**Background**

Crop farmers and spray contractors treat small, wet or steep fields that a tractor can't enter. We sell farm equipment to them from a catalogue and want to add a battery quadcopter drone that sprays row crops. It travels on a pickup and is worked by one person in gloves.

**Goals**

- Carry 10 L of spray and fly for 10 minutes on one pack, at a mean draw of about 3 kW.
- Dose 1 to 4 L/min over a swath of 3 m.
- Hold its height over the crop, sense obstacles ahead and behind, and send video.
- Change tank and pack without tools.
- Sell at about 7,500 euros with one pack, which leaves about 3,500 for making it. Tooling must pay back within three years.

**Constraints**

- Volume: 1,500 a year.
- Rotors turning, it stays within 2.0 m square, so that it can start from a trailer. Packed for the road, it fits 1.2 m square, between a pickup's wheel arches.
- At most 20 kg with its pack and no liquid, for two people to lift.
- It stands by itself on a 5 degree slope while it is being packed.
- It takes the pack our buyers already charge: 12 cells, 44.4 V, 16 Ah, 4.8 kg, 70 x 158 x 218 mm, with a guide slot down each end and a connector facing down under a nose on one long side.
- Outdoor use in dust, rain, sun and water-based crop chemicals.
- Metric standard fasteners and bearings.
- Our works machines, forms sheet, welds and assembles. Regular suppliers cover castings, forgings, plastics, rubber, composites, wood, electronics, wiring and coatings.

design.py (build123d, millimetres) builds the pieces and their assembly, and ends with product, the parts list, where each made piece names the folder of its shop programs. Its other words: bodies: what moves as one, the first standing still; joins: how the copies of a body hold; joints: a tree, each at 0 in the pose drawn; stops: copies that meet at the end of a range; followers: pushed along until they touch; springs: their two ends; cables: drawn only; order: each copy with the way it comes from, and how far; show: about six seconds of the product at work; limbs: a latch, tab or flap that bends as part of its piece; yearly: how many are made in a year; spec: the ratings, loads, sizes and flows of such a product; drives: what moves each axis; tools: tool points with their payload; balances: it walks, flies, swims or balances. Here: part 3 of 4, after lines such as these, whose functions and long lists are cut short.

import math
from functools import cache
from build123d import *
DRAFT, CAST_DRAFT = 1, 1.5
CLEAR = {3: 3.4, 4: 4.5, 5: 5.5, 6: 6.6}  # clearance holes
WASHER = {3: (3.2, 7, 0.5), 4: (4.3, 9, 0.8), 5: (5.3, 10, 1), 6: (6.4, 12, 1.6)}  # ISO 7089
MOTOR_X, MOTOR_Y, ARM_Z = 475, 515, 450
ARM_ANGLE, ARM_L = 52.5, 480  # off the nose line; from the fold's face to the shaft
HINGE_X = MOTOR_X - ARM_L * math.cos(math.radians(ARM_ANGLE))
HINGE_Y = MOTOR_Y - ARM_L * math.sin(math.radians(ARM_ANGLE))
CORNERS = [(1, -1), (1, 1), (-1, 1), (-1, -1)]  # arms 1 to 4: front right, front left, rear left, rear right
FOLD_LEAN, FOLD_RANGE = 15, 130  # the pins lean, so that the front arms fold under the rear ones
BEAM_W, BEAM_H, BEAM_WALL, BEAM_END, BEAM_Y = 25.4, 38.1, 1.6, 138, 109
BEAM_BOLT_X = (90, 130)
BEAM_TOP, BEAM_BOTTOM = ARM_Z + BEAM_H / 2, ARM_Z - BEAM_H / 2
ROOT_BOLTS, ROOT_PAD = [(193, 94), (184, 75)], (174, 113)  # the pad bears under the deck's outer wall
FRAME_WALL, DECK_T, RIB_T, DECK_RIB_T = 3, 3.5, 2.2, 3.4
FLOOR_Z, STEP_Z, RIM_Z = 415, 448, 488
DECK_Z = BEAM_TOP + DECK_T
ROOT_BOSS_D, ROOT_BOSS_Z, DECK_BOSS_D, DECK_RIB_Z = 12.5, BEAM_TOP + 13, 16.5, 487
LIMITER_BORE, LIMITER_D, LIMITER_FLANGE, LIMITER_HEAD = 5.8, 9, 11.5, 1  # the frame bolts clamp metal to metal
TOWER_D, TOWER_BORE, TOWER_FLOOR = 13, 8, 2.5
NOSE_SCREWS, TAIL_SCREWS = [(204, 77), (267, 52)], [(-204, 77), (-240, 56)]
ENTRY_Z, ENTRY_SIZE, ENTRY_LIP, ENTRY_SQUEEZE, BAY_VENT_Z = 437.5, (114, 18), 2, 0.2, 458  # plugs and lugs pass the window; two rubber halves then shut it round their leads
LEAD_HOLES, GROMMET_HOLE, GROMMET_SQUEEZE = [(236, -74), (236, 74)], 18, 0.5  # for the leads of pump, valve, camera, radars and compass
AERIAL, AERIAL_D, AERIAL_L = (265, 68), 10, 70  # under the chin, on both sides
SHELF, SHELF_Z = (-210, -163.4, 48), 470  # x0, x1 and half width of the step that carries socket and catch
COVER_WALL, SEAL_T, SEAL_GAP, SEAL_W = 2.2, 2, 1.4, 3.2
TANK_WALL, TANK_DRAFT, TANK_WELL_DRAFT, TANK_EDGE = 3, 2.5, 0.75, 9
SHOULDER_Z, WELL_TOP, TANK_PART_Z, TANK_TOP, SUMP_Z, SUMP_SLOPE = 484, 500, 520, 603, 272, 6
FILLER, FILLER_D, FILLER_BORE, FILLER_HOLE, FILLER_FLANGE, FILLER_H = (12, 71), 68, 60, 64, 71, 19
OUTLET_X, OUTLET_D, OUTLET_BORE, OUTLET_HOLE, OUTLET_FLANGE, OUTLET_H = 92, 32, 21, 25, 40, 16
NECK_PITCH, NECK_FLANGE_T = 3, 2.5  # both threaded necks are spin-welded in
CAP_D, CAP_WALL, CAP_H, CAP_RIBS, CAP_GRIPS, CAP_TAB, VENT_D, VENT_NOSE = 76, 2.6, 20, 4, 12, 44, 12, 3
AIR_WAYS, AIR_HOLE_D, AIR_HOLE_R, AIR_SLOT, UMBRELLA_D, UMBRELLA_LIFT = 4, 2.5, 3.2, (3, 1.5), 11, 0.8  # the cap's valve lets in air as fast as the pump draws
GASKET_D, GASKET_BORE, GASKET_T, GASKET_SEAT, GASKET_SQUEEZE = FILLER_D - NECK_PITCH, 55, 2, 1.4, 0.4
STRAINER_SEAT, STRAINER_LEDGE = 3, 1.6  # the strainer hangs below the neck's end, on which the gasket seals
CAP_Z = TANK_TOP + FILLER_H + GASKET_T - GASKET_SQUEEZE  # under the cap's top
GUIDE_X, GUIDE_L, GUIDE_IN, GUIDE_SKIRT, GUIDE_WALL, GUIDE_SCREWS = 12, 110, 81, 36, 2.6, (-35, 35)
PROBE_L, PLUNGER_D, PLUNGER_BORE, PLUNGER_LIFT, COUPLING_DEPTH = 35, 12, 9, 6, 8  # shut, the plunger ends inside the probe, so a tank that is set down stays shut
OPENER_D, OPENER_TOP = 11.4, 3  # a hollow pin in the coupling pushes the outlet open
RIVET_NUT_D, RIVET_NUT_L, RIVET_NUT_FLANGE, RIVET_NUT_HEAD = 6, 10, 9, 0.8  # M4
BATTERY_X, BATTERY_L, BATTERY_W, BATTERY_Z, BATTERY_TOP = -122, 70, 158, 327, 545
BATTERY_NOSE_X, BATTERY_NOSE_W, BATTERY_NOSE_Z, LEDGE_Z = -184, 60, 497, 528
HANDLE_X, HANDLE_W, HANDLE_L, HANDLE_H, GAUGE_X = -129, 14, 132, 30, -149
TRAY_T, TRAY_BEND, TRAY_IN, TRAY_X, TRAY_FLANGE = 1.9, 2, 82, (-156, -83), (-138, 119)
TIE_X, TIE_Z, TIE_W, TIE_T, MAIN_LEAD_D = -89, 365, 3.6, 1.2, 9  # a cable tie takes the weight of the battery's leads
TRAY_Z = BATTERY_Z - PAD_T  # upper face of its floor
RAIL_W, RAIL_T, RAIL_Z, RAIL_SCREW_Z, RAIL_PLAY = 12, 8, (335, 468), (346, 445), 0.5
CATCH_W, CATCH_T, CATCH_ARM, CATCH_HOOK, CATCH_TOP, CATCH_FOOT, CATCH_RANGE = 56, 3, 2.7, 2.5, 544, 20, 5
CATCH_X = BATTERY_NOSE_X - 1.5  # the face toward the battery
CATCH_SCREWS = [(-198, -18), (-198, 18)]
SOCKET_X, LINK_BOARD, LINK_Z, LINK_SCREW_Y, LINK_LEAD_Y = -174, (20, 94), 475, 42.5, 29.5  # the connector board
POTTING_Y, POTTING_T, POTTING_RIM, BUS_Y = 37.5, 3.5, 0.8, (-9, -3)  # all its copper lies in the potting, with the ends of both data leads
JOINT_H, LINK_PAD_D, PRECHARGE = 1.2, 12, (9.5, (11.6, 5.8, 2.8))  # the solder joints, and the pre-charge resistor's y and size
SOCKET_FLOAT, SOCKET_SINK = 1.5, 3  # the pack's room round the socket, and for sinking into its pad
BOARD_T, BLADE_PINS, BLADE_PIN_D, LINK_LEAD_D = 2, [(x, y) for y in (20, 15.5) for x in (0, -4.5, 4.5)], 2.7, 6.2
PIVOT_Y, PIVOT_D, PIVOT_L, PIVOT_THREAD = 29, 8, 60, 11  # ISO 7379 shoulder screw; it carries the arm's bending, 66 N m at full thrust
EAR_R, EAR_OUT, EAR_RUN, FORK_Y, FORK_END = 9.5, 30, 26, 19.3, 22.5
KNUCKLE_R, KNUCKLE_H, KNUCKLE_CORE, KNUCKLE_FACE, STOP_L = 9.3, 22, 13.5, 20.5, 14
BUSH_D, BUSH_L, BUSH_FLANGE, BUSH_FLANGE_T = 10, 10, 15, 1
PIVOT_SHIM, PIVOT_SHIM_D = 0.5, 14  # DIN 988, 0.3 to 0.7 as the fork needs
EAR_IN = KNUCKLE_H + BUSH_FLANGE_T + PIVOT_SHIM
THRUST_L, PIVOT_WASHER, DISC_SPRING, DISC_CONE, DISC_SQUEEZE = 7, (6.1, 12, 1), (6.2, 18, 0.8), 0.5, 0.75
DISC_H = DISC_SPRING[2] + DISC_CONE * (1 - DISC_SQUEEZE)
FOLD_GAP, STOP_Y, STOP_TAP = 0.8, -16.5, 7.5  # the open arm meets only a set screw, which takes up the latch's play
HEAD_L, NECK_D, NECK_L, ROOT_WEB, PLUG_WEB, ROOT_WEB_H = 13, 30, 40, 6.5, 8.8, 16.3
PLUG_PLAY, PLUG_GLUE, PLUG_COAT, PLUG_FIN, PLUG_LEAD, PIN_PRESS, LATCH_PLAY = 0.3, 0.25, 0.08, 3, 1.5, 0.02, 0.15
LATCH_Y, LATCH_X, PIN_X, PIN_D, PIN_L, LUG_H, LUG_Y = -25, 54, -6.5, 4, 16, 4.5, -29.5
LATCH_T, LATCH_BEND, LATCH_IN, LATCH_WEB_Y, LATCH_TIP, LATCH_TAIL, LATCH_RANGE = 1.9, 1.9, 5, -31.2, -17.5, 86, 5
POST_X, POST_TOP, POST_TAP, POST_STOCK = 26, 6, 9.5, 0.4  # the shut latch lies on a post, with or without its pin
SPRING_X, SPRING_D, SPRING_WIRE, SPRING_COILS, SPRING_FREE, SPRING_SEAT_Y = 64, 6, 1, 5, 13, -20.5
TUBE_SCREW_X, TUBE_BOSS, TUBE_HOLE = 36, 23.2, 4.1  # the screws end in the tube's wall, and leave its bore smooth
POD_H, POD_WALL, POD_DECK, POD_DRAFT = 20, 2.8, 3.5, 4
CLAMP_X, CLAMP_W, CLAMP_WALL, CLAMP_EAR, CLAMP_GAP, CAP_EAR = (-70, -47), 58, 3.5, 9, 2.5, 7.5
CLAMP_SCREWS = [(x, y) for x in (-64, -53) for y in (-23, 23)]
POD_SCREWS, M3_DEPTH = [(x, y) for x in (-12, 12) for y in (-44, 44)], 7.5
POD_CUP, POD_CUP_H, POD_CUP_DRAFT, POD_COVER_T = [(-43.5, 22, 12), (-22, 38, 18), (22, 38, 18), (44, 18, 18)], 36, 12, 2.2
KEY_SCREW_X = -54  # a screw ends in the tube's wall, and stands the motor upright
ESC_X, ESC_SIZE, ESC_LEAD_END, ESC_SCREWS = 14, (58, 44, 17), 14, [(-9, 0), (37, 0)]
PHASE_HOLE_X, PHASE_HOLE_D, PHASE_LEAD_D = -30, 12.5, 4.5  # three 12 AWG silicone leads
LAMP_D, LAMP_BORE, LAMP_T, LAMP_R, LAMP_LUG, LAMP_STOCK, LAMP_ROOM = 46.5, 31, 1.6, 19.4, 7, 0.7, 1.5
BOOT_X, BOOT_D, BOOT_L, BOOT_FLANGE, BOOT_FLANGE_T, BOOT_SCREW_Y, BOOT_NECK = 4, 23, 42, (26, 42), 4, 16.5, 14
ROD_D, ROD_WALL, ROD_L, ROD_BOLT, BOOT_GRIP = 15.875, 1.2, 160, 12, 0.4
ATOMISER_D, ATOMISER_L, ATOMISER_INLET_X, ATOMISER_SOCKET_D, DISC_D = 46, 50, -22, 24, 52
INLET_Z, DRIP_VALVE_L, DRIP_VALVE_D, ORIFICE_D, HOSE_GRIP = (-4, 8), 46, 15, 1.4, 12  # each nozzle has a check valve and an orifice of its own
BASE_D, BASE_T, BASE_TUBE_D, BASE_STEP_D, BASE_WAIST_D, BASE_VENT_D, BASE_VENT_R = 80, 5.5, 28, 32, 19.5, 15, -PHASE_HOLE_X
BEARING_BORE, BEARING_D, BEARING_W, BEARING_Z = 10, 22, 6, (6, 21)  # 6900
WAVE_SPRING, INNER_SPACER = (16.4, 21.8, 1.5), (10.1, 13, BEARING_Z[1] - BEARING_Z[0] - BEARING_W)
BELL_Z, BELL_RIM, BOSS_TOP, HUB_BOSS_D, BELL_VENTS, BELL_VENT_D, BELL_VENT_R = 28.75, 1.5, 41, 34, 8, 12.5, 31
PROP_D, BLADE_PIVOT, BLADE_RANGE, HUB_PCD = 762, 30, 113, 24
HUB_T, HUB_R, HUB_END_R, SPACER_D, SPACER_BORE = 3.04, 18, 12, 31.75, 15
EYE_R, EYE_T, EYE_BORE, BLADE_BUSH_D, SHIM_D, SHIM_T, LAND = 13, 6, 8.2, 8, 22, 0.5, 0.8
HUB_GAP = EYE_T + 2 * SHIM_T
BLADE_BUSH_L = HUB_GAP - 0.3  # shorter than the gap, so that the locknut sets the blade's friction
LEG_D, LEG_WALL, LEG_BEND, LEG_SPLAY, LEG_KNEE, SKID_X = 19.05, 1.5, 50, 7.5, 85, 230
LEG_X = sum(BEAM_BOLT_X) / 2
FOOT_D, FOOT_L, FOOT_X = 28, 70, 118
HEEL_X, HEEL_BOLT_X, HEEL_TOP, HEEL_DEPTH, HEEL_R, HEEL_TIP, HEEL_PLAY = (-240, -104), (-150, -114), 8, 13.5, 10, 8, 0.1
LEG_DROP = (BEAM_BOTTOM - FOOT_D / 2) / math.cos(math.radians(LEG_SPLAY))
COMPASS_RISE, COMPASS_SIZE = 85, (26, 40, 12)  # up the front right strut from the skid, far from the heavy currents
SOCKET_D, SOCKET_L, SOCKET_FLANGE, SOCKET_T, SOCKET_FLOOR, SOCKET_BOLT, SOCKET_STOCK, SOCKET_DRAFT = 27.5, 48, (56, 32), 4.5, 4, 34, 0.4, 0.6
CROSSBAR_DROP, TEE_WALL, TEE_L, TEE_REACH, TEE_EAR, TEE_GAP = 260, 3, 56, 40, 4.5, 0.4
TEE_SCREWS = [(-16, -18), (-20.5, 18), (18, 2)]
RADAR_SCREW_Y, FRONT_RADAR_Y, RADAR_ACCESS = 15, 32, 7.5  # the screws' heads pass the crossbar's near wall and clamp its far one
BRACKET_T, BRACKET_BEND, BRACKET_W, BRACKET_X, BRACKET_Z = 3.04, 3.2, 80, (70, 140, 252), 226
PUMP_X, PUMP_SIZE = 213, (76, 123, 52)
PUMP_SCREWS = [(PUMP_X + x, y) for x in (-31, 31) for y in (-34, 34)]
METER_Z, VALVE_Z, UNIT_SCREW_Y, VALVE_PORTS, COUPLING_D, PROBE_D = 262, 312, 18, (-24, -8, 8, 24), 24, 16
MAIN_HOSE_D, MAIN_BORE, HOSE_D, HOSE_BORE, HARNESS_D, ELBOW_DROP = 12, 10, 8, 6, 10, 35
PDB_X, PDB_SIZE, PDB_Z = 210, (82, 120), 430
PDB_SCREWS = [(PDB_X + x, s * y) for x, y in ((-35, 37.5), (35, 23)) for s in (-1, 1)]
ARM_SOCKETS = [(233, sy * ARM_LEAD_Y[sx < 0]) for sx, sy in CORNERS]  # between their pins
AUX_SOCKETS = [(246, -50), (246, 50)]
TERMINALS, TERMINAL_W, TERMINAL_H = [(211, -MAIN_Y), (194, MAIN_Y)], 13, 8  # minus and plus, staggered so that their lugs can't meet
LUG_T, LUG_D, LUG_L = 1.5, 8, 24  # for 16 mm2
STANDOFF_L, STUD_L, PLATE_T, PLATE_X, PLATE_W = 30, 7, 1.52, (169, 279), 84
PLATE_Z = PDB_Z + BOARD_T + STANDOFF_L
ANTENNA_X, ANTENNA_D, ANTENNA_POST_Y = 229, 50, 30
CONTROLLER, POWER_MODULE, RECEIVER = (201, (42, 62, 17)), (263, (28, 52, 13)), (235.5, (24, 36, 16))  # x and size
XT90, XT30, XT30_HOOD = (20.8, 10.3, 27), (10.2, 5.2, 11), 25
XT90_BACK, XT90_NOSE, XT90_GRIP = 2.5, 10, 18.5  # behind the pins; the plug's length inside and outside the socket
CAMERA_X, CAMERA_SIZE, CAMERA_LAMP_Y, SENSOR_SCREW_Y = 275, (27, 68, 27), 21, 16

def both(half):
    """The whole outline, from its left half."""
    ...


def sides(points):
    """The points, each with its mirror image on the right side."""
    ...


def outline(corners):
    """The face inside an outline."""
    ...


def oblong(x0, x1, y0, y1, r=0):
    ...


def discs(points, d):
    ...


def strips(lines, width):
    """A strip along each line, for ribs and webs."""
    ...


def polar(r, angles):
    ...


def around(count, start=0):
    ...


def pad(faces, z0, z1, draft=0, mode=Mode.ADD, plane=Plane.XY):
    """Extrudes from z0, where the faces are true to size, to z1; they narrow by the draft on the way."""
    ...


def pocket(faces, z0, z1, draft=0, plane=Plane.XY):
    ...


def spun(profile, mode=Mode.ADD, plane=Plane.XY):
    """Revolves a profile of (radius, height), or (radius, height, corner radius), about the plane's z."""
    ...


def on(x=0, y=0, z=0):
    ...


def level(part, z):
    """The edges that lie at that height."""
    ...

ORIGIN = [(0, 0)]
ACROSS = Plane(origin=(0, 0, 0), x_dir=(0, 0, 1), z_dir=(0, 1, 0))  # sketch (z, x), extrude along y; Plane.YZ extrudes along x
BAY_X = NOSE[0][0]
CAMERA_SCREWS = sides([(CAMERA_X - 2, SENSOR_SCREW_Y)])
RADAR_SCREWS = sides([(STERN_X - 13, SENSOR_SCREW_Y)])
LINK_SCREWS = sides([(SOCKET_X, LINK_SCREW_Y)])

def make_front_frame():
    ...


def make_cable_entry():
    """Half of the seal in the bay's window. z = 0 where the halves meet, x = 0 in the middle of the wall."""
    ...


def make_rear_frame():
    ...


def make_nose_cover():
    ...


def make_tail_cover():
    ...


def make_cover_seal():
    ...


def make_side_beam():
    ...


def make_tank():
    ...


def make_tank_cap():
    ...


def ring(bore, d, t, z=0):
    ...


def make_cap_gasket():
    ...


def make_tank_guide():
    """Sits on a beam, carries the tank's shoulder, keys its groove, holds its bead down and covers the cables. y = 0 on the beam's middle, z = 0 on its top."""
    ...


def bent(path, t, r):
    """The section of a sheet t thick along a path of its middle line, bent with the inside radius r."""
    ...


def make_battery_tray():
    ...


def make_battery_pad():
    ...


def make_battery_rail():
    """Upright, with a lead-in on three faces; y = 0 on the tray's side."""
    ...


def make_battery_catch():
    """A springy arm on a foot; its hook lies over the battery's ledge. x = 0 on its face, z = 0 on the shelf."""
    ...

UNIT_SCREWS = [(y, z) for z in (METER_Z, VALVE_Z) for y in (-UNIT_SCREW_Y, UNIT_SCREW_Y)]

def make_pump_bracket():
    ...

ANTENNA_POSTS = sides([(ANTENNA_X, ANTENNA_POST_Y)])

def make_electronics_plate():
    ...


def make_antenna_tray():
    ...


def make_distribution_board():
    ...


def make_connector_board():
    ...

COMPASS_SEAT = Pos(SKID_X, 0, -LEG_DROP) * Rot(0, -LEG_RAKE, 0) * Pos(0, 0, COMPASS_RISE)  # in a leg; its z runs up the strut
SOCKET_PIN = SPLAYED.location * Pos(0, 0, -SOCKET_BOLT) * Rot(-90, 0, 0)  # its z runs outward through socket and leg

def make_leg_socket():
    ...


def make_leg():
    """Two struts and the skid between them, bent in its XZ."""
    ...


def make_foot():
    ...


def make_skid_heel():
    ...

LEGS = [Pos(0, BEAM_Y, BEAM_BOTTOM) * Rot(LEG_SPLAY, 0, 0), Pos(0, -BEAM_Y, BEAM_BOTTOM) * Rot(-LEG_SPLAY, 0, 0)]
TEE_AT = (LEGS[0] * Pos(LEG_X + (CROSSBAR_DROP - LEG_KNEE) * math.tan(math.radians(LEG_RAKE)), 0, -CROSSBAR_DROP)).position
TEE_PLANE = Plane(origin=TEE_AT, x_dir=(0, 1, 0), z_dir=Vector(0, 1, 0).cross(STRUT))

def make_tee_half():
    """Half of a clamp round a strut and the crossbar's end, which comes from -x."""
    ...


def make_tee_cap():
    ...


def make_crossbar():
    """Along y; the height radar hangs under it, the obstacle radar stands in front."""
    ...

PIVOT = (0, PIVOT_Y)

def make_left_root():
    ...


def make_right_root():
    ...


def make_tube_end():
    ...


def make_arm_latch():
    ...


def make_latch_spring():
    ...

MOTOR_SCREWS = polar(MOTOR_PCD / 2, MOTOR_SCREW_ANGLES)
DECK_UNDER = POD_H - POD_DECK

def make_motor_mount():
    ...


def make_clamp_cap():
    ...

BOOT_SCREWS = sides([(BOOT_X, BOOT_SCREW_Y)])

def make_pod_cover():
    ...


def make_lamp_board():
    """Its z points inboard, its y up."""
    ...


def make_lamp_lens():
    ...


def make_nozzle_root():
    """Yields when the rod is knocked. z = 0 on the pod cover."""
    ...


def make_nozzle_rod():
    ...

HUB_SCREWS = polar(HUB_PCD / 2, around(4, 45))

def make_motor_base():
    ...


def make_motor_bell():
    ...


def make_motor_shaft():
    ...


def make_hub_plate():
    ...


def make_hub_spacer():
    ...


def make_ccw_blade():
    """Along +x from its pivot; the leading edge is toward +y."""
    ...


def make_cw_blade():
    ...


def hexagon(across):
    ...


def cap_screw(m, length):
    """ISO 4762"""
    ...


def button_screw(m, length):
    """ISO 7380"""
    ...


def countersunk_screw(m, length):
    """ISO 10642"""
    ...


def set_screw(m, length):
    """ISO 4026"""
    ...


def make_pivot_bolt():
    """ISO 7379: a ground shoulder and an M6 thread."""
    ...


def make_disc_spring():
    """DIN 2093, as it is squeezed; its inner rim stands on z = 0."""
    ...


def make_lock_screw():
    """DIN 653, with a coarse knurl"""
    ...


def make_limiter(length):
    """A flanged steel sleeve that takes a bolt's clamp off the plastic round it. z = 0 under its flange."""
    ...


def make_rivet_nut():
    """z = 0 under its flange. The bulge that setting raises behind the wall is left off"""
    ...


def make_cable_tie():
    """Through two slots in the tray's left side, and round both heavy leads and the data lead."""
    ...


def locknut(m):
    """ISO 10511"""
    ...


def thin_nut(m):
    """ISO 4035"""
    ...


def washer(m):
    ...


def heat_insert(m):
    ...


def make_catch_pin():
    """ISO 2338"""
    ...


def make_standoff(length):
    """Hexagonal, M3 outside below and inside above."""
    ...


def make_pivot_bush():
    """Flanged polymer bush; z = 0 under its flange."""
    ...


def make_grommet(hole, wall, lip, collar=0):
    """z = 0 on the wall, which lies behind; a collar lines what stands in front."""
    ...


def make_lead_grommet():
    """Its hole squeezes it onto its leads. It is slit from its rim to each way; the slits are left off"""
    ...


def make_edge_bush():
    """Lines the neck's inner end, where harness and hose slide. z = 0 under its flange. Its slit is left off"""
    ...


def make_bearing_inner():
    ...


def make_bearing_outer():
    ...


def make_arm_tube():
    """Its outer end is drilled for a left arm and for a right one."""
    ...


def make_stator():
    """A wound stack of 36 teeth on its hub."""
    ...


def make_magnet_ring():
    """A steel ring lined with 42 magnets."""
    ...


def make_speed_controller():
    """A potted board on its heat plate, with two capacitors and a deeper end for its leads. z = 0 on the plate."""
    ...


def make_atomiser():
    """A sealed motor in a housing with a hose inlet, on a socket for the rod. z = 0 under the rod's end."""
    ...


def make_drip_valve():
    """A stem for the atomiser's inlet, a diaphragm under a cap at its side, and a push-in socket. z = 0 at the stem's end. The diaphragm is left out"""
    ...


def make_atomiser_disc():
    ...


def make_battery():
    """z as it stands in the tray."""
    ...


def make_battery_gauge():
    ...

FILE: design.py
def make_battery_lamp():
    with BuildPart() as lamp:
        pad(oblong(GAUGE_X - 4, GAUGE_X + 4, 0, 17, 3), BATTERY_TOP - 1, BATTERY_TOP + 1)
        pad(oblong(GAUGE_X - 5, GAUGE_X + 5, -1, 18, 3), BATTERY_TOP - 2, BATTERY_TOP - 1)
    return lamp.part


def make_battery_handle():
    half, foot, top = HANDLE_L / 2 - 4, BATTERY_TOP - 1, BATTERY_TOP + HANDLE_H - 4
    with BuildPart() as handle:
        pad(bent([(-half, foot), (-half, top), (half, top), (half, foot)], 8, 6), HANDLE_X - HANDLE_W / 2, HANDLE_X + HANDLE_W / 2, plane=Plane.YZ)
        pad(discs(sides([(HANDLE_X, half)]), HANDLE_W + 2), foot - 3, foot + 6)
        pad(discs(sides([(HANDLE_X, half)]), HANDLE_W + 8), foot - 6, foot - 3)
    return handle.part


def socket_nose(grown=0):
    return oblong(SOCKET_X - 5 - grown, SOCKET_X + 5 + grown, -20 - grown, 20 + grown, 3)


def socket_slots():
    return [oblong(SOCKET_X - 1, SOCKET_X + 1, y - 5, y + 5) for y in (-12, 12)]


def bus_joints():
    return oblong(-5, 5, BUS_Y[0] - 1.2, BUS_Y[1] + 1.2)


def make_battery_socket():
    """Its foot stands clear of the data leads' joints."""
    with BuildPart() as socket:
        pad(oblong(SOCKET_X - 8, SOCKET_X + 8, -23, 23, 3), LINK_Z + BOARD_T, BATTERY_NOSE_Z - SOCKET_SINK)
        pad(socket_nose(), BATTERY_NOSE_Z - SOCKET_SINK, BATTERY_NOSE_Z + 12)
        pocket(socket_slots(), BATTERY_NOSE_Z + 12, BATTERY_NOSE_Z)
        pocket(Pos(SOCKET_X, 0) * bus_joints(), LINK_Z + BOARD_T, LINK_Z + BOARD_T + JOINT_H)
    return socket.part


def make_potting():
    """Cast round the connector board, the socket's foot and the ends of the leads. z = 0 under the board."""
    x, (y, (l, w, h)) = LINK_BOARD[0] / 2, PRECHARGE
    with BuildPart() as resin:
        pad(oblong(-x - POTTING_RIM, x + POTTING_RIM, -POTTING_Y, POTTING_Y, 1), -POTTING_T, BOARD_T + POTTING_T)
        pocket(oblong(-x, x, -POTTING_Y, POTTING_Y), 0, BOARD_T)
        add(Pos(-SOCKET_X, 0, -LINK_Z) * make_battery_socket(), mode=Mode.SUBTRACT)
        pocket([bus_joints(), *discs(sides([(0, LINK_LEAD_Y)]), LINK_PAD_D + 0.4)], -JOINT_H, BOARD_T + JOINT_H)
        pocket(oblong(-l / 2, l / 2, y - w / 2, y + w / 2), 0, -h)
        pocket(discs(sides([(0, LINK_LEAD_Y)]), MAIN_LEAD_D) + discs([(0, y) for y in BUS_Y], 3), 0, -POTTING_T)
    return resin.part


def keyed(l, w):
    """The plan of an XT plug, with its two cut corners."""
    return outline([(-w / 2, -l / 2, 0), (w / 2, -l / 2, 0), (w / 2, l / 2 - w / 3, 0), (w / 6, l / 2, 0), (-w / 6, l / 2, 0), (-w / 2, l / 2 - w / 3, 0)])


def make_socket(l, w, h):
    with BuildPart() as socket:
        pad(keyed(l, w), 0, h / 2)
        pad(keyed(l - 2, w - 2), h / 2, h)
    return socket.part


def make_plug(l, w, h):
    """It goes over the socket; its lead leaves from the side of its hood."""
    with BuildPart() as plug:
        pad(keyed(l, w), h / 2, h + 1)
        pad(oblong(-w / 2 - 1, w / 2 + 1, -l / 2, l / 2, 1.5), h + 1, XT30_HOOD)
        pocket(keyed(l - 2.04, w - 2.04), h / 2, h)
    return plug.part


def make_arm_socket():
    """A shroud round two pins, along its z from its back; it lies on the board."""
    l, w, h = XT90
    with BuildPart() as socket:
        pad(keyed(l, w), 0, h)
        pocket(keyed(l - 2, w - 2), h, h - XT90_NOSE)
    return socket.part


def make_arm_plug():
    l, w, h = XT90
    with BuildPart() as plug:
        pad(keyed(l - 1.98, w - 1.98), h - XT90_NOSE, h)
        pad(keyed(l, w - 0.3), h, h + XT90_GRIP)
    return plug.part


def make_terminal():
    with BuildPart() as block:
        pad(oblong(-TERMINAL_W / 2, TERMINAL_W / 2, -TERMINAL_W / 2, TERMINAL_W / 2, 0.5), 0, TERMINAL_H)
        pocket(discs(ORIGIN, 6), TERMINAL_H, 0.5)
    return block.part


def make_cable_lug():
    """Its eye lies on z = 0; its barrel hangs beside the terminal, toward -x."""
    z, start = LUG_T - LUG_D / 2, -TERMINAL_W / 2 - 1.5
    with BuildPart() as lug:
        pad(outline(both([(start - 2, 2, 0), (-4, 6, 2), (6.5, 6, 5)])), 0, LUG_T)
        pad(discs([(0, z - 0.1)], LUG_D), start, -LUG_L, plane=Plane.YZ)
        pocket(discs([(0, z - 0.1)], 5.8), -LUG_L, start - 3, plane=Plane.YZ)
        pocket(discs(ORIGIN, WASHER[6][0]), 0, LUG_T)
    return lug.part


def make_aerial():
    """A whip that hangs from z = 0, with a sealed stud for its lead."""
    r = AERIAL_D / 2
    with BuildPart() as whip:
        spun([(0, -AERIAL_L), (r - 1.5, -AERIAL_L, 2.5), (r - 1, -16), (r, -14), (r, 0), (3, 0), (3, 8.5), (0, 8.5)])
    return whip.part


def make_compass():
    """A potted case with a saddle for a tube along z."""
    w, l, h = COMPASS_SIZE
    with BuildPart() as case:
        pad(oblong(-l / 2, l / 2, -w / 2, w / 2, 4), LEG_D / 4, LEG_D / 2 + h, plane=ACROSS)
        pocket(discs(ORIGIN, LEG_D), -l, l)
        pocket(discs(ORIGIN, 4), 0, LEG_D / 2 + 9, plane=ACROSS)
    return case.part


def make_module(l, w, h, port):
    """A cased module with a row of sockets in each end."""
    with BuildPart() as module:
        pad(oblong(-l / 2, l / 2, -w / 2, w / 2, 2.5), 0, h)
        chamfer(level(module.part, h), 1)
        pocket([oblong(-port / 2, port / 2, *sorted((s * w / 2, s * (w / 2 - 3)))) for s in (1, -1)], h / 2 - 2.5, h / 2 + 2.5)
    return module.part


def make_antenna():
    with BuildPart() as puck:
        spun([(0, 0), (ANTENNA_D / 2, 0), (ANTENNA_D / 2, 7, 3), (ANTENNA_D / 2 - 8, 12, 10), (0, 12)])
    return puck.part


def make_camera():
    """z = 0 under the frame; it looks along +x, between two lamps."""
    l, w, h = CAMERA_SIZE
    with BuildPart() as camera:
        pad(oblong(-l / 2, l / 2, -w / 2, w / 2, 4), 0, -h)
        chamfer(level(camera.part, -h), 2)
        pad(discs([(0, -h / 2)], 20), l / 2, l / 2 + 3, plane=Plane.YZ)
        pocket(discs([(0, -h / 2)], 13), l / 2 + 3, l / 2 + 1, 20, Plane.YZ)
        pocket(discs([(x - CAMERA_X, y) for x, y in CAMERA_SCREWS], 3), 0, -7)
    return camera.part


def make_headlamp():
    with BuildPart() as lamp:
        spun([(0, 0), (7, 0), (7, 2.5, 1.5), (0, 4)])
    return lamp.part


def make_radar(l, w, h, screw_y, m, saddle=0):
    """A radome that hangs from z = 0; with a saddle for a tube along y, whose axis is then z = 0."""
    top = -saddle / 4
    with BuildPart() as radar:
        pad(oblong(-l / 2, l / 2, -w / 2, w / 2, 7), top - saddle / 2, top - saddle / 2 - h, 4)
        fillet(level(radar.part, top - saddle / 2 - h), 4)
        if saddle:
            pad([oblong(-saddle / 2 - 2, saddle / 2 + 2, s * screw_y - 6, s * screw_y + 6) for s in (1, -1)], top, top - saddle / 2)
            pocket(discs(ORIGIN, saddle), -w, w, plane=ACROSS)
        pocket(discs(sides([(0, screw_y)]), m), 0, -saddle / 2 - 9)
    return radar.part


def push_fit(plane, d, length):
    """A push-in port for a hose d across."""
    pad(discs(ORIGIN, d + 6), 0, length, plane=plane)
    pocket(discs(ORIGIN, d + 0.2), length, 2, plane=plane)


def make_pump():
    """A diaphragm head and the motor's stator, on a foot plate. z = 0 on the plate, the shaft along y."""
    l, w, h = PUMP_SIZE
    with BuildPart() as pump:
        pad(oblong(-l / 2, l / 2, -40, 40, 5), 0, -4)
        pad(oblong(-24, 24, -w / 2 + 30, w / 2 - 14, 5), -2, -h)
        pad(discs([(-h / 2 - 1, 0)], 38), -w / 2 + 30, -w / 2 + 3, plane=ACROSS)
        for x in (-12, 12):
            push_fit(Plane(origin=(x, w / 2 - 14, -h / 2), z_dir=(0, 1, 0)), MAIN_HOSE_D, 14)
        pocket(discs([(-h / 2, x) for x in (-12, 12)], MAIN_BORE), w / 2, 25, plane=ACROSS)
        pocket(discs([(-h / 2, 0)], 36), 25, 17, plane=ACROSS)  # the diaphragm's chamber
        pocket(discs([(x - PUMP_X, y) for x, y in PUMP_SCREWS], CLEAR[4]), 0, -4)
        pocket(discs([(-h / 2 - 1, 0)], 6.1), -w / 2 + 3, -w / 2 + 23, plane=ACROSS)
    return pump.part


def make_pump_rotor():
    """Along its z, from the bell's end."""
    with BuildPart() as bell:
        spun([(0, 0), (22, 0, 2), (22, 29), (19.5, 29), (19.5, 2.5), (3, 2.5), (3, 23), (0, 23)])
    return bell.part


def make_flow_meter():
    """x = 0 on the bracket; the liquid runs along y."""
    with BuildPart() as meter:
        pad(oblong(-25, 25, -15, 15, 4), 0, 34, plane=Plane.YZ)
        for s in (1, -1):
            push_fit(Plane(origin=(19, s * 25, 0), z_dir=(0, s, 0)), MAIN_HOSE_D, 14)
        pocket(discs([(0, 19)], MAIN_BORE), -28, 28, plane=ACROSS)
        pocket(discs([(s * UNIT_SCREW_Y, 0) for s in (1, -1)], 4), 0, 8, plane=Plane.YZ)
    return meter.part


def make_spray_valve():
    """One inlet, a solenoid and four outlets on top. x = 0 on the bracket."""
    with BuildPart() as valve:
        pad(oblong(-33, 33, -14, 14, 3), 0, 28, plane=Plane.YZ)
        pad(discs(ORIGIN, 24), 28, 58, plane=Plane.YZ)
        push_fit(Plane(origin=(15, 33, 0), z_dir=(0, 1, 0)), MAIN_HOSE_D, 14)
        for y in VALVE_PORTS:
            push_fit(on(15, y, 14), HOSE_D, 10)
        pocket(discs([(0, 15)], MAIN_BORE), -29, 36, plane=ACROSS)
        pocket(discs([(15, y) for y in VALVE_PORTS], HOSE_BORE), 0, 17)
        pocket(discs([(s * UNIT_SCREW_Y, 0) for s in (1, -1)], 4), 0, 8, plane=Plane.YZ)
    return valve.part


def make_tank_coupling():
    """A bulkhead socket with a funnel above, a hollow pin inside, and a stem below. z = 0 on the bracket."""
    r, bore = COUPLING_D / 2, PROBE_D / 2 + 0.1
    with BuildPart() as coupling:
        spun([(0, -28), (MAIN_HOSE_D / 2, -28), (MAIN_HOSE_D / 2, -12), (r, -12), (r, 0), (r + 4, 0), (r + 4, 4), (r, 4), (r, 15), (r + 4, 23), (bore + 6, 23), (bore, 15), (bore, -COUPLING_DEPTH),
              (OPENER_D / 2, -COUPLING_DEPTH), (OPENER_D / 2, OPENER_TOP), (0, OPENER_TOP)])
        pocket(discs(ORIGIN, PLUNGER_BORE), OPENER_TOP, -12)
        pocket(discs(ORIGIN, MAIN_BORE), -12, -28)
    return coupling.part


def make_hose_elbow():
    """Push-in at both ends: its stem's socket looks up, its hose's toward -y."""
    r = MAIN_HOSE_D / 2 + 3
    with BuildPart() as elbow:
        spun([(0, -r - 0.5), (r + 0.5, -r - 0.5, 4), (r + 0.5, 21), (0, 21)])
        pad(discs(ORIGIN, 2 * r), 0, -22, plane=ACROSS)
        pocket(discs(ORIGIN, MAIN_HOSE_D), 21, ELBOW_DROP - 28)
        pocket(discs(ORIGIN, MAIN_HOSE_D + 0.2), -22, -10, plane=ACROSS)
        pocket(discs(ORIGIN, MAIN_BORE + 1), 21, -5.5)
        pocket(discs(ORIGIN, MAIN_BORE), -22, 0, plane=ACROSS)
    return elbow.part


def make_coupling_nut():
    with BuildPart() as nut:
        pad(hexagon(30), 0, -6)
        pocket(discs(ORIGIN, COUPLING_D), 0, -6)
    return nut.part


def make_neck(d, bore, spigot, flange, height, ledge=0):
    """A spin-weld fitting, with a ledge for a strainer or without. z = 0 on the tank's wall."""
    with BuildPart() as neck:
        spun([(bore / 2 - ledge, -TANK_WALL), (spigot / 2, -TANK_WALL), (spigot / 2, 0), (flange / 2, 0), (flange / 2, NECK_FLANGE_T, 1), (d / 2, NECK_FLANGE_T), (d / 2, height), (bore / 2 - ledge, height)])
        pocket(discs(ORIGIN, bore), height, height - STRAINER_SEAT)
    return neck.part


def make_outlet_valve():
    """A screw cap with a filter above and a probe below. z = 0 on the neck's end."""
    r, bore = OUTLET_D / 2, PLUNGER_D / 2 + 0.1
    with BuildPart() as valve:
        spun([(bore, -PROBE_L), (PROBE_D / 2 - 1, -PROBE_L), (PROBE_D / 2, 2 - PROBE_L), (PROBE_D / 2, -4), (r + 3.5, -4, 2), (r + 3.5, 13), (r, 13), (r, 0), (10, 0), (10, 34, 3), (0, 34), (0, 33), (9, 33, 2), (9, -1), (bore, -1)])
        pocket(strips(zip(polar(5, around(6)), polar(11, around(6))), 4), 3, 29)
    return valve.part


def make_outlet_plunger():
    """A tube in the probe, with ports under a head that shuts on the cap's floor. It stands on the coupling's pin, lifted against the outlet's own spring."""
    r, bore, foot, head = PLUNGER_D / 2, PLUNGER_BORE / 2, BRACKET_Z + OPENER_TOP - SUMP_Z + OUTLET_H, PLUNGER_LIFT - 1
    with BuildPart() as plunger:
        spun([(bore, foot), (r, foot), (r, head), (r + 1.5, head), (r + 1.5, head + 2), (0, head + 2), (0, head), (bore, head)])
        pocket(strips(zip(polar(2, around(3)), polar(r + 1, around(3))), 6), head - PLUNGER_LIFT, head)
    return plunger.part


def make_strainer():
    """z = 0 on the filler neck's ledge."""
    r, rim, t = FILLER_BORE / 2 - STRAINER_LEDGE - 0.3, FILLER_BORE / 2 - 0.3, STRAINER_SEAT / 2
    with BuildPart() as basket:
        spun([(0, -70), (r - 5, -70), (r, 0), (rim, 0), (rim, t), (r - 1.2, t), (r - 6.1, -68.8), (0, -68.8)])
        pocket(strips(zip(polar(10, around(8)), polar(r + 2, around(8))), 9), -62, -14)
    return basket.part

def make_vent(wall):
    """A plug that snaps through a wall."""
    r = VENT_D / 2
    with BuildPart() as vent:
        spun([(0, -VENT_NOSE), (r - 0.5, -VENT_NOSE), (r + 0.4, 0), (r, 0), (r, wall), (r + 3, wall), (r + 3, wall + 3.5, 1.5), (0, wall + 3.5)])
    return vent.part


def make_cap_vent():
    """Air enters by slots round the head and lifts a rubber umbrella, as while the pump runs. The relief duckbill in its stem is left out"""
    angles, (slot_w, slot_h), slot_z, lip = around(AIR_WAYS, 45), AIR_SLOT, CAP_WALL + 0.5, -VENT_NOSE - UMBRELLA_LIFT
    with BuildPart() as vent:
        add(make_vent(CAP_WALL))
        pocket(strips([(ORIGIN[0], end) for end in polar(VENT_D, angles)], slot_w), slot_z, slot_z + slot_h)
        pocket(discs(polar(AIR_HOLE_R, angles), AIR_HOLE_D), -VENT_NOSE, slot_z)
        spun([(0, -VENT_NOSE), (1.5, -VENT_NOSE), (1.5, lip), (UMBRELLA_D / 2, lip), (UMBRELLA_D / 2, lip - 0.6), (0, lip - 1.5)])
    return vent.part


# ---------------------------------------------------------------- places

DOWN, TO_X, TO_BACK, TO_Y, TO_RIGHT = Rot(180, 0, 0), Rot(0, 90, 0), Rot(0, -90, 0), Rot(-90, 0, 0), Rot(90, 0, 0)  # turn z that way
HERE = Location()


def at(points, z, turn=HERE):
    return [Pos(x, y, z) * turn for x, y in points]


def each(frames, spots):
    return [frame * spot for frame in frames for spot in spots]


ARMS = [Pos(sx * HINGE_X, sy * HINGE_Y, ARM_Z) * Rot(0, 0, sy * (90 - sx * (90 - ARM_ANGLE))) for sx, sy in CORNERS]
ROOTS = [arm * Rot(180 * (sx < 0), 0, 0) for arm, (sx, sy) in zip(ARMS, CORNERS)]
FOLDS = [root * Rot(-FOLD_LEAN if sy > 0 else 180 + FOLD_LEAN, 0, 0) for root, (sx, sy) in zip(ROOTS, CORNERS)]
PODS = [arm * Pos(ARM_L, 0, 0) for arm in ARMS]
MOTORS = [pod * Pos(0, 0, POD_H) for pod in PODS]
HUBS = [motor * Pos(0, 0, BOSS_TOP) * Rot(0, 0, 90) for motor in MOTORS]
BLADES = each(HUBS, [Rot(0, 0, a) * Pos(BLADE_PIVOT, 0, HUB_T) for a in (0, 180)])
RODS = [pod * Pos(BOOT_X, 0, -POD_CUP_H - BOOT_NECK) for pod in PODS]
ATOMISERS = [rod * Pos(0, 0, -ROD_L) for rod in RODS]
LAMPS = [pod * Pos(CLAMP_X[0], 0, 0) * Rot(90, -90, 0) for pod in PODS]
SOCKETS = [Pos(sx * LEG_X, sy * BEAM_Y, BEAM_BOTTOM) * Rot(0, 0, 180 * (sy < 0)) for sx, sy in CORNERS]
TEES = [TEE_PLANE.location, TEE_PLANE.location * Pos(-2 * TEE_AT.Y, 0, 0) * Rot(0, 180, 0)]
CROSSBAR = Pos(TEE_AT.X, 0, TEE_AT.Z)
RADARS = [CROSSBAR, CROSSBAR * TO_BACK]
PUMP = Pos(PUMP_X, 0, FLOOR_Z - BRACKET_T)
PUMP_SHAFT = PUMP * Pos(0, -PUMP_SIZE[1] / 2, -PUMP_SIZE[2] / 2 - 1) * TO_Y
WEB_X = BRACKET_X[1] + BRACKET_T
PDB_TOP, PLATE_TOP = PDB_Z + BOARD_T, PLATE_Z + PLATE_T
COVER_Z = RIM_Z + SEAL_GAP
SOCKET_SEAT = SOCKET_D / 2 - (SOCKET_BOLT + 4) * math.tan(math.radians(SOCKET_DRAFT))
HEEL_SEAT = FOOT_D / 2 + 0.04  # on its drafted sides
ROD_PINS = [((BOOT_D + 1) / 2 - (BOOT_NECK + ROD_BOLT) * math.tan(math.radians(DRAFT)), -ROD_BOLT), (ATOMISER_SOCKET_D / 2, ROD_BOLT - ROD_L)]
GUIDE_NUTS = [(GUIDE_X + x, s * BEAM_Y) for s in (1, -1) for x in GUIDE_SCREWS]
RADAR_SEAT = -math.sqrt((LEG_D / 2 - LEG_WALL) ** 2 - 3.5 ** 2)  # where an M4 head meets the crossbar's bore
BAY_WALL = Pos(BAY_X, 0, DECK_Z) * Rot(0, -DRAFT, 0)  # the outer face of the bay's rear wall
BAY_WALL_T = FRAME_WALL + (RIM_Z - DECK_Z) * math.tan(math.radians(DRAFT))
COMPASS = LEGS[1] * COMPASS_SEAT
SKIDS = [leg * Pos(0, 0, -LEG_DROP) for leg in LEGS]
HEEL_PINS = [skid * Pos(x, 0, 0) * turn for skid, turn in zip(SKIDS, (TO_Y, TO_RIGHT)) for x in HEEL_BOLT_X]  # their z runs outward
ARM_PLUGS = [Pos(x + XT90_BACK, y, PDB_TOP + XT90[1] / 2) * TO_BACK for x, y in ARM_SOCKETS]
DRIP_VALVES = [atomiser * Pos(ATOMISER_INLET_X, 0, INLET_Z[0]) for atomiser in ATOMISERS]
DISCS_Z = -EAR_IN - THRUST_L - PIVOT_WASHER[2]  # on a fold's pivot, where its disc springs begin


def through_fold(x, y, z):
    """On each fold's axes, z above its middle and pointing up, or below and pointing down."""
    return [fold * Pos(x, y, 0) * (HERE if (sx * sy > 0) == (z > 0) else DOWN) * Pos(0, 0, abs(z)) for fold, (sx, sy) in zip(FOLDS, CORNERS)]


def on_pivots(z, turn=HERE):
    return each(FOLDS, [Pos(*PIVOT, z) * turn])


BEAM_BOLTS = [(sx * x, sy * BEAM_Y) for sx, sy in CORNERS for x in BEAM_BOLT_X]
FOOT_BOLTS = [(sx * x, sy * y) for sx, sy in CORNERS for x, y in ROOT_BOLTS]


if __name__ == "__main__":
    front_frame, rear_frame, side_beam, left_root, right_root = make_front_frame(), make_rear_frame(), make_side_beam(), make_left_root(), make_right_root()
    ccw_blade, cw_blade, tee_half, tee_cap, standoff = make_ccw_blade(), make_cw_blade(), make_tee_half(), make_tee_cap(), make_standoff(STANDOFF_L)

    def copies(piece, places):
        return [place * piece for place in places]

    assembly = Compound(children=[
        HERE * front_frame,  # Front frame-1
        HERE * rear_frame,  # Rear frame-1
        *copies(side_beam, at(sides([(0, BEAM_Y)]), ARM_Z)),  # Side beam
        *copies(left_root, ROOTS[1:3]),  # Left arm root
        *copies(right_root, ROOTS[::3]),  # Right arm root
        *copies(make_limiter(DECK_T + TRAY_T), at(BEAM_BOLTS, DECK_Z + TRAY_T)),  # Deck limiter
        *copies(make_limiter(ROOT_BOSS_Z - BEAM_TOP), at(FOOT_BOLTS, ROOT_BOSS_Z)),  # Root limiter
        *copies(make_limiter(SOCKET_T), at(BEAM_BOLTS, BEAM_BOTTOM - SOCKET_T, DOWN)),  # Socket limiter
        *copies(cap_screw(5, 60), at(BEAM_BOLTS, DECK_Z + TRAY_T + LIMITER_HEAD) + at(FOOT_BOLTS, ROOT_BOSS_Z + LIMITER_HEAD)),  # Frame bolt
        *copies(washer(5), at(FOOT_BOLTS, BEAM_BOTTOM, DOWN)),  # Frame washer
        *copies(locknut(5), at(BEAM_BOLTS, BEAM_BOTTOM - SOCKET_T - LIMITER_HEAD, DOWN) + at(FOOT_BOLTS, BEAM_BOTTOM - WASHER[5][2], DOWN)),  # Frame nut
        *copies(make_lead_grommet(), at(LEAD_HOLES, FLOOR_Z, DOWN)),  # Grommet
        *copies(make_cable_entry(), [BAY_WALL * Pos(BAY_WALL_T / 2, 0, ENTRY_Z - DECK_Z) * turn for turn in (DOWN, HERE)]),  # Cable entry
        BAY_WALL * Pos(BAY_WALL_T, 0, BAY_VENT_Z - DECK_Z) * TO_BACK * make_vent(BAY_WALL_T),  # Bay vent-1
        Pos(0, 0, RIM_Z) * make_cover_seal(),  # Cover seal-1
        Pos(0, 0, COVER_Z) * make_nose_cover(),  # Nose cover-1
        Pos(0, 0, COVER_Z) * make_tail_cover(),  # Tail cover-1
        *copies(heat_insert(3), at(sides(NOSE_SCREWS + TAIL_SCREWS), RIM_Z, DOWN)),  # Cover insert
        *copies(cap_screw(3, 8), at(sides(NOSE_SCREWS + TAIL_SCREWS), RIM_Z - TOWER_FLOOR, DOWN)),  # Cover screw, nylon patch

        HERE * make_tank(),  # Tank-1
        Pos(*FILLER, TANK_TOP) * make_neck(FILLER_D, FILLER_BORE, FILLER_HOLE, FILLER_FLANGE, FILLER_H, STRAINER_LEDGE),  # Filler neck-1
        Pos(OUTLET_X, 0, SUMP_Z) * DOWN * make_neck(OUTLET_D, OUTLET_BORE, OUTLET_HOLE, OUTLET_FLANGE, OUTLET_H),  # Outlet neck-1
        Pos(*FILLER, CAP_Z) * make_tank_cap(),  # Tank cap-1
        Pos(*FILLER, CAP_Z - GASKET_T) * make_cap_gasket(),  # Cap gasket-1
        Pos(*FILLER, CAP_Z) * make_cap_vent(),  # Cap vent-1
        Pos(*FILLER, TANK_TOP + FILLER_H - STRAINER_SEAT) * make_strainer(),  # Strainer-1
        Pos(OUTLET_X, 0, SUMP_Z - OUTLET_H) * make_outlet_valve(),  # Outlet valve-1
        Pos(OUTLET_X, 0, SUMP_Z - OUTLET_H) * make_outlet_plunger(),  # Outlet plunger-1
        *copies(make_tank_guide(), [Pos(GUIDE_X, s * BEAM_Y, BEAM_TOP) * Rot(0, 0, 180 * (s < 0)) for s in (1, -1)]),  # Tank guide
        *copies(make_rivet_nut(), at(GUIDE_NUTS, BEAM_TOP)),  # Rivet nut
        *copies(cap_screw(4, 12), at(GUIDE_NUTS, BEAM_TOP + RIVET_NUT_HEAD + GUIDE_WALL)),  # Guide screw, nylon patch

        HERE * make_battery_tray(),  # Battery tray-1
        Pos(BATTERY_X, 0, TRAY_Z) * make_battery_pad(),  # Battery pad-1
        *copies(make_battery_rail(), [Pos(BATTERY_X, s * TRAY_IN, 0) * Rot(0, 0, 180 * (s < 0)) for s in (1, -1)]),  # Battery rail
        *copies(button_screw(3, 8), [Pos(BATTERY_X, s * (TRAY_IN + TRAY_T), z) * Rot(-90 * s, 0, 0) for s in (1, -1) for z in RAIL_SCREW_Z]),  # Rail screw
        HERE * make_cable_tie(),  # Cable tie-1
        Pos(CATCH_X, 0, SHELF_Z) * make_battery_catch(),  # Battery catch-1
        Pos(SOCKET_X, 0, LINK_Z) * make_connector_board(),  # Connector board-1
        HERE * make_battery_socket(),  # Battery socket-1
        Pos(SOCKET_X, 0, LINK_Z) * make_potting(),  # Potting-1
        *copies(heat_insert(3), at(LINK_SCREWS, LINK_Z) + at(CATCH_SCREWS, SHELF_Z)),  # Shelf insert
        *copies(cap_screw(3, 8), at(LINK_SCREWS, LINK_Z + BOARD_T) + at(CATCH_SCREWS, SHELF_Z + CATCH_T)),  # Shelf screw, nylon patch
        HERE * make_battery(),  # Battery-1
        HERE * make_battery_handle(),  # Battery handle-1
        HERE * make_battery_gauge(),  # Battery gauge-1
        HERE * make_battery_lamp(),  # Battery lamp-1

        *copies(make_leg_socket(), SOCKETS),  # Leg socket
        *copies(make_leg(), LEGS),  # Leg
        *copies(cap_screw(4, 35), each(SOCKETS, [SOCKET_PIN * Pos(0, 0, SOCKET_SEAT)]) + each(HEEL_PINS, [Pos(0, 0, HEEL_SEAT)])),  # Leg bolt
        *copies(locknut(4), each(SOCKETS, [SOCKET_PIN * DOWN * Pos(0, 0, SOCKET_SEAT)]) + each(HEEL_PINS, [DOWN * Pos(0, 0, HEEL_SEAT)])),  # Leg nut
        *copies(make_foot(), each(SKIDS, [Pos(FOOT_X, 0, 0) * TO_X])),  # Foot
        *copies(make_skid_heel(), SKIDS),  # Skid heel
        COMPASS * make_compass(),  # Compass-1
        COMPASS * Pos(0, -LEG_D / 2, 0) * TO_RIGHT * cap_screw(4, 25),  # Compass screw, nylon patch-1
        CROSSBAR * make_crossbar(),  # Crossbar-1
        *copies(tee_half, TEES),  # Tee half
        *copies(tee_cap, TEES),  # Tee cap
        *copies(cap_screw(4, 16), each(TEES, at(TEE_SCREWS, TEE_EAR))),  # Tee screw
        *copies(locknut(4), each(TEES, at(TEE_SCREWS, -TEE_EAR, DOWN))),  # Tee nut
        RADARS[0] * make_radar(56, 46, 16, RADAR_SCREW_Y, 4, LEG_D),  # Height radar-1
        RADARS[1] * make_radar(22, 100, 24, FRONT_RADAR_Y, 4, LEG_D),  # Front radar-1
        *copies(cap_screw(4, 10), [radar * Pos(0, s * y, RADAR_SEAT) for radar, y in zip(RADARS, (RADAR_SCREW_Y, FRONT_RADAR_Y)) for s in (1, -1)]),  # Radar screw, nylon patch
        Pos(RADAR_SCREWS[0][0], 0, STEP_Z) * make_radar(24, 90, 30, SENSOR_SCREW_Y, 3),  # Rear radar-1
        Pos(CAMERA_X, 0, STEP_Z) * make_camera(),  # Camera-1
        *copies(make_headlamp(), at(sides([(CAMERA_X + CAMERA_SIZE[0] / 2, CAMERA_LAMP_Y)]), STEP_Z - CAMERA_SIZE[2] / 2, TO_X)),  # Headlamp
        *copies(cap_screw(3, 8), at(CAMERA_SCREWS + RADAR_SCREWS, STEP_Z + FRAME_WALL)),  # Sensor screw, nylon patch

        HERE * make_pump_bracket(),  # Pump bracket-1
        PUMP * make_pump(),  # Pump-1
        PUMP_SHAFT * make_pump_rotor(),  # Pump rotor-1
        *copies(heat_insert(4), at(PUMP_SCREWS, FLOOR_Z, DOWN)),  # Pump insert
        *copies(cap_screw(4, 12), at(PUMP_SCREWS, FLOOR_Z - BRACKET_T - 4, DOWN)),  # Pump screw, nylon patch
        Pos(WEB_X, 0, METER_Z) * make_flow_meter(),  # Flow meter-1
        Pos(WEB_X, 0, VALVE_Z) * make_spray_valve(),  # Spray valve-1
        *copies(cap_screw(4, 10), [Pos(BRACKET_X[1], y, z) * TO_BACK for y, z in UNIT_SCREWS]),  # Bracket screw, nylon patch
        Pos(OUTLET_X, 0, BRACKET_Z) * make_tank_coupling(),  # Tank coupling-1
        Pos(OUTLET_X, 0, BRACKET_Z - BRACKET_T) * make_coupling_nut(),  # Coupling nut-1
        Pos(OUTLET_X, 0, BRACKET_Z - ELBOW_DROP) * make_hose_elbow(),  # Hose elbow-1

        Pos(PDB_X, 0, PDB_Z) * make_distribution_board(),  # Distribution board-1
        *copies(make_terminal(), at(TERMINALS, PDB_TOP)),  # Power terminal
        *copies(make_cable_lug(), at(TERMINALS, PDB_TOP + TERMINAL_H)),  # Cable lug
        *copies(button_screw(6, 8), at(TERMINALS, PDB_TOP + TERMINAL_H + LUG_T)),  # Terminal screw, nylon patch
        *copies(make_arm_socket(), ARM_PLUGS),  # Arm socket
        *copies(make_arm_plug(), ARM_PLUGS),  # Arm plug
        *copies(make_socket(*XT30), at(AUX_SOCKETS, PDB_TOP)),  # Small socket
        *copies(make_plug(*XT30), at(AUX_SOCKETS, PDB_TOP)),  # Small plug
        *copies(heat_insert(3), at(PDB_SCREWS, PDB_Z)),  # Board insert
        *copies(standoff, at(PDB_SCREWS, PDB_TOP) + at(ANTENNA_POSTS, PLATE_TOP)),  # Standoff
        *copies(locknut(3), at(ANTENNA_POSTS, PLATE_Z, DOWN)),  # Standoff nut
        Pos(0, 0, PLATE_Z) * make_electronics_plate(),  # Electronics plate-1
        Pos(ANTENNA_X, 0, PLATE_TOP + STANDOFF_L) * make_antenna_tray(),  # Antenna tray-1
        *copies(button_screw(3, 6), at(PDB_SCREWS, PLATE_TOP) + at(ANTENNA_POSTS, PLATE_TOP + STANDOFF_L + PLATE_T)),  # Plate screw, nylon patch
        Pos(CONTROLLER[0], 0, PLATE_TOP) * make_module(*CONTROLLER[1], 32),  # Flight controller-1
        Pos(POWER_MODULE[0], 0, PLATE_TOP) * make_module(*POWER_MODULE[1], 14),  # Power module-1
        Pos(RECEIVER[0], 0, PLATE_TOP) * make_module(*RECEIVER[1], 10),  # Receiver-1
        Pos(ANTENNA_X, 0, PLATE_TOP + STANDOFF_L + PLATE_T) * make_antenna(),  # Satellite antenna-1
        *copies(make_aerial(), at(sides([AERIAL]), STEP_Z)),  # Link aerial
        *copies(thin_nut(6), at(sides([AERIAL]), STEP_Z + FRAME_WALL)),  # Aerial nut

        *copies(make_pivot_bush(), each(FOLDS, [Pos(*PIVOT) * turn * Pos(0, 0, KNUCKLE_H) for turn in (HERE, DOWN)])),  # Pivot bush
        *copies(make_catch_pin(), each(FOLDS, [Pos(PIN_X, LATCH_Y, -PIN_L / 2)])),  # Catch pin
        *copies(set_screw(4, 6), each(FOLDS, [Pos(0, STOP_Y, 0) * TO_X])),  # Stop screw, nylon patch
        *copies(make_edge_bush(), each(FOLDS, [Pos(-NECK_L, 0, 0) * TO_BACK])),  # Edge bush
        *copies(make_tube_end(), FOLDS),  # Tube end
        *copies(ring(PIVOT_D + 0.1, PIVOT_SHIM_D, PIVOT_SHIM), each(FOLDS, [Pos(*PIVOT) * turn * Pos(0, 0, EAR_IN - PIVOT_SHIM) for turn in (HERE, DOWN)])),  # Pivot shim
        *copies(make_pivot_bolt(), on_pivots(EAR_OUT)),  # Pivot bolt
        *copies(ring(PIVOT_D + 0.03, BUSH_D - 0.02, THRUST_L), on_pivots(-EAR_IN, DOWN)),  # Thrust sleeve
        *copies(ring(*PIVOT_WASHER), on_pivots(-EAR_IN - THRUST_L, DOWN)),  # Pivot washer
        *copies(make_disc_spring(), each(FOLDS, [Pos(*PIVOT, DISCS_Z) * DOWN, Pos(*PIVOT, DISCS_Z - 2 * DISC_H)])),  # Disc spring
        *copies(locknut(6), on_pivots(DISCS_Z - 2 * DISC_H, DOWN)),  # Pivot nut
        *copies(make_arm_latch(), FOLDS),  # Arm latch
        *copies(make_latch_spring(), each(FOLDS, [Pos(SPRING_X, LATCH_WEB_Y, 0) * TO_Y])),  # Latch spring
        *copies(button_screw(4, 20), through_fold(LATCH_X, LATCH_Y, LATCH_IN + LATCH_T + LATCH_PLAY)),  # Latch bolt
        *copies(locknut(4), through_fold(LATCH_X, LATCH_Y, -LATCH_IN - LATCH_T - LATCH_PLAY)),  # Latch nut
        *copies(make_lock_screw(), each(FOLDS, [Pos(POST_X, LATCH_WEB_Y - LATCH_T, 0) * TO_RIGHT])),  # Lock screw, nylon patch
        *copies(make_arm_tube(), FOLDS),  # Arm tube
        *copies(button_screw(4, 10), each(FOLDS, [turn * Pos(TUBE_SCREW_X, 0, TUBE_BOSS) for turn in (HERE, DOWN)])),  # Tube screw, nylon patch

        *copies(make_motor_mount(), PODS),  # Motor mount
        *copies(make_clamp_cap(), PODS),  # Clamp cap
        *copies(cap_screw(4, 16), each(PODS, at(CLAMP_SCREWS, -CLAMP_GAP - CAP_EAR, DOWN))),  # Clamp screw, nylon patch
        *copies(button_screw(4, 10), each(PODS, [Pos(KEY_SCREW_X, 0, TUBE_BOSS)])),  # Key screw, nylon patch
        *copies(make_grommet(PHASE_HOLE_D - 0.5, POD_DECK, 1.2, BASE_T + 0.3), each(PODS, [Pos(PHASE_HOLE_X, 0, POD_H)])),  # Pod grommet
        *copies(make_speed_controller(), each(PODS, [Pos(ESC_X, 0, DECK_UNDER)])),  # Speed controller
        *copies(countersunk_screw(3, 8), each(PODS, at(ESC_SCREWS, POD_H))),  # Controller screw, nylon patch
        *copies(make_pod_cover(), PODS),  # Pod cover
        *copies(cap_screw(3, 8), each(PODS, at(POD_SCREWS, -POD_COVER_T, DOWN))),  # Pod screw, nylon patch
        *copies(make_lamp_board(), LAMPS),  # Lamp board
        *copies(button_screw(3, 6), each(LAMPS, [Pos(0, LAMP_R, LAMP_T)])),  # Lamp screw, nylon patch
        *copies(make_lamp_lens(), LAMPS),  # Lamp lens
        *copies(heat_insert(3), each(PODS, at(BOOT_SCREWS, -POD_CUP_H, DOWN))),  # Pod insert
        *copies(make_nozzle_root(), each(PODS, [Pos(BOOT_X, 0, -POD_CUP_H)])),  # Nozzle root
        *copies(washer(3), each(PODS, at(BOOT_SCREWS, -POD_CUP_H - BOOT_FLANGE_T, DOWN))),  # Nozzle washer
        *copies(cap_screw(3, 10), each(PODS, at(BOOT_SCREWS, -POD_CUP_H - BOOT_FLANGE_T - WASHER[3][2], DOWN))),  # Nozzle screw, nylon patch
        *copies(make_nozzle_rod(), RODS),  # Nozzle rod
        *copies(cap_screw(3, 30), each(RODS, [Pos(0, y, z) * TO_Y for y, z in ROD_PINS])),  # Rod bolt
        *copies(locknut(3), each(RODS, [Pos(0, -y, z) * TO_RIGHT for y, z in ROD_PINS])),  # Rod nut
        *copies(make_atomiser(), ATOMISERS),  # Atomiser
        *copies(make_atomiser_disc(), ATOMISERS),  # Atomiser disc
        *copies(make_drip_valve(), DRIP_VALVES),  # Drip valve

        *copies(make_motor_base(), MOTORS),  # Motor base
        *copies(cap_screw(4, 10), each(PODS, at(MOTOR_SCREWS, DECK_UNDER - 1, DOWN))),  # Motor screw, thread lock
        *copies(make_stator(), MOTORS),  # Stator
        *copies(make_bearing_outer(), each(MOTORS, [Pos(0, 0, z) for z in BEARING_Z])),  # Bearing outer ring
        *copies(make_bearing_inner(), each(MOTORS, [Pos(0, 0, z) for z in BEARING_Z])),  # Bearing inner ring
        *copies(ring(*WAVE_SPRING), each(MOTORS, [Pos(0, 0, BEARING_Z[1]) * DOWN])),  # Wave spring
        *copies(ring(*INNER_SPACER), each(MOTORS, [Pos(0, 0, BEARING_Z[1]) * DOWN])),  # Bearing spacer
        *copies(make_motor_shaft(), MOTORS),  # Motor shaft
        *copies(washer(6), each(MOTORS, [Pos(0, 0, BEARING_Z[0]) * DOWN])),  # Shaft washer
        *copies(button_screw(6, 10), each(MOTORS, [Pos(0, 0, BEARING_Z[0] - WASHER[6][2]) * DOWN])),  # Shaft screw, thread lock
        *copies(make_motor_bell(), MOTORS),  # Motor bell
        *copies(make_magnet_ring(), MOTORS),  # Magnet ring

        *copies(make_hub_plate(), each(HUBS, [HERE, Pos(0, 0, HUB_T + HUB_GAP)])),  # Hub plate
        *copies(make_hub_spacer(), each(HUBS, [Pos(0, 0, HUB_T)])),  # Hub spacer
        *copies(cap_screw(4, 25), each(HUBS, at(HUB_SCREWS, 2 * HUB_T + HUB_GAP))),  # Hub screw, thread lock
        *copies(ccw_blade, each(BLADES[0:2] + BLADES[4:6], [Pos(0, 0, HUB_GAP / 2)])),  # Propeller blade CCW
        *copies(cw_blade, each(BLADES[2:4] + BLADES[6:8], [Pos(0, 0, HUB_GAP / 2)])),  # Propeller blade CW
        *copies(ring(5.2, BLADE_BUSH_D, BLADE_BUSH_L), BLADES),  # Blade bush
        *copies(ring(EYE_BORE, SHIM_D, SHIM_T), each(BLADES, [HERE, Pos(0, 0, SHIM_T + EYE_T)])),  # Friction washer
        *copies(button_screw(5, 20), each(BLADES, [Pos(0, 0, HUB_GAP + HUB_T)])),  # Blade bolt
        *copies(locknut(5), each(BLADES, [Pos(0, 0, -HUB_T) * DOWN])),  # Blade nut
    ])

# ---------------------------------------------------------------- the product

UP, BELOW, AHEAD, BEHIND, LEFT, RIGHT = [0, 0, 1], [0, 0, -1], [1, 0, 0], [-1, 0, 0], [0, 1, 0], [0, -1, 0]
SPINS, PARKED = (1, -1, 1, -1), -90  # seen from above, anticlockwise is positive
ROOT_NAMES = ["Right arm root-1", "Left arm root-1", "Left arm root-2", "Right arm root-2"]
MOTOR_SCREW, SHAFT_SCREW, HUB_SCREW = (f"{use} screw, thread lock" for use in ("Motor", "Shaft", "Hub"))


def patched(use):
    """Screws in metal threads are locked against shaking; a patch does no harm to plastics."""
    return f"{use} screw, nylon patch"


def spot(frame, x=0, y=0, z=0):
    return list((frame * Pos(x, y, z)).position)


def way(frame, x=0, y=0, z=0):
    return list(((frame * Pos(x, y, z)).position - frame.position).normalized())


def many(name, count, first=1):
    return [f"{name}-{k}" for k in range(first, first + count)]


def of(k, name, count=1):
    """The copies of a piece on arm or corner k, counted from 0."""
    return many(name, count, k * count + 1)


def one(k, name):
    return f"{name}-{k + 1}"


def blade_name(k, b):
    return f"Propeller blade {'CCW' if SPINS[k] > 0 else 'CW'}-{k // 2 * 2 + b + 1}"


def made(name, material, finish, **more):
    return {name: {"folder": name.lower().replace(" ", "_"), "material": material, "finish": finish, **more}}


def bought(name, what, finish=None, grams=None, material=None, **more):
    given = {"finish": finish, "grams": grams, "material": material}
    return {name: {"bought": what, **{k: v for k, v in given.items() if v}, **more}}


def stainless(size):
    """Washers and pins are ordered by size and material, screws and nuts by one name."""
    return {"bought": size, "material": "stainless steel 304"} if size.startswith(("ISO7089", "ISO2338")) else {"bought": f"{size} stainless"}


def thread(d, pitch, start, end, male=False):
    return {"male": male, "d": d, "pitch": pitch, "from": list(start), "to": list(end)}


def tapped(points, m, z0, z1):
    return [thread(m, {3: 0.5, 4: 0.7}[m], (x, y, z0), (x, y, z1)) for x, y in points]

def put(names, source=None, travel=30, **more):
    return {"put": names if isinstance(names, list) else [names], **({"from": source, "travel": travel} if source else {}), **more}


def group(name, *steps):
    return {"group": name, "steps": list(steps)}


BLACK, WHITE, MILKY, CAST, ANODISED, STEEL = "#1b1d22 plastic", "#eef0f6 plastic", "#f1eef4 plastic", "#1d1f27 paint", "#23252e anodised", "blackened steel"
NYLON, DIE_CAST, BAR, SHEET = "PA6-GF30", "aluminium A380", "aluminium 6061-T6", "aluminium 5052-H32"
MOTOR_KIT = "frameless brushless outrunner motor 80 x 15, 36N42P, 125 KV, 48 V 80 A, sensorless"
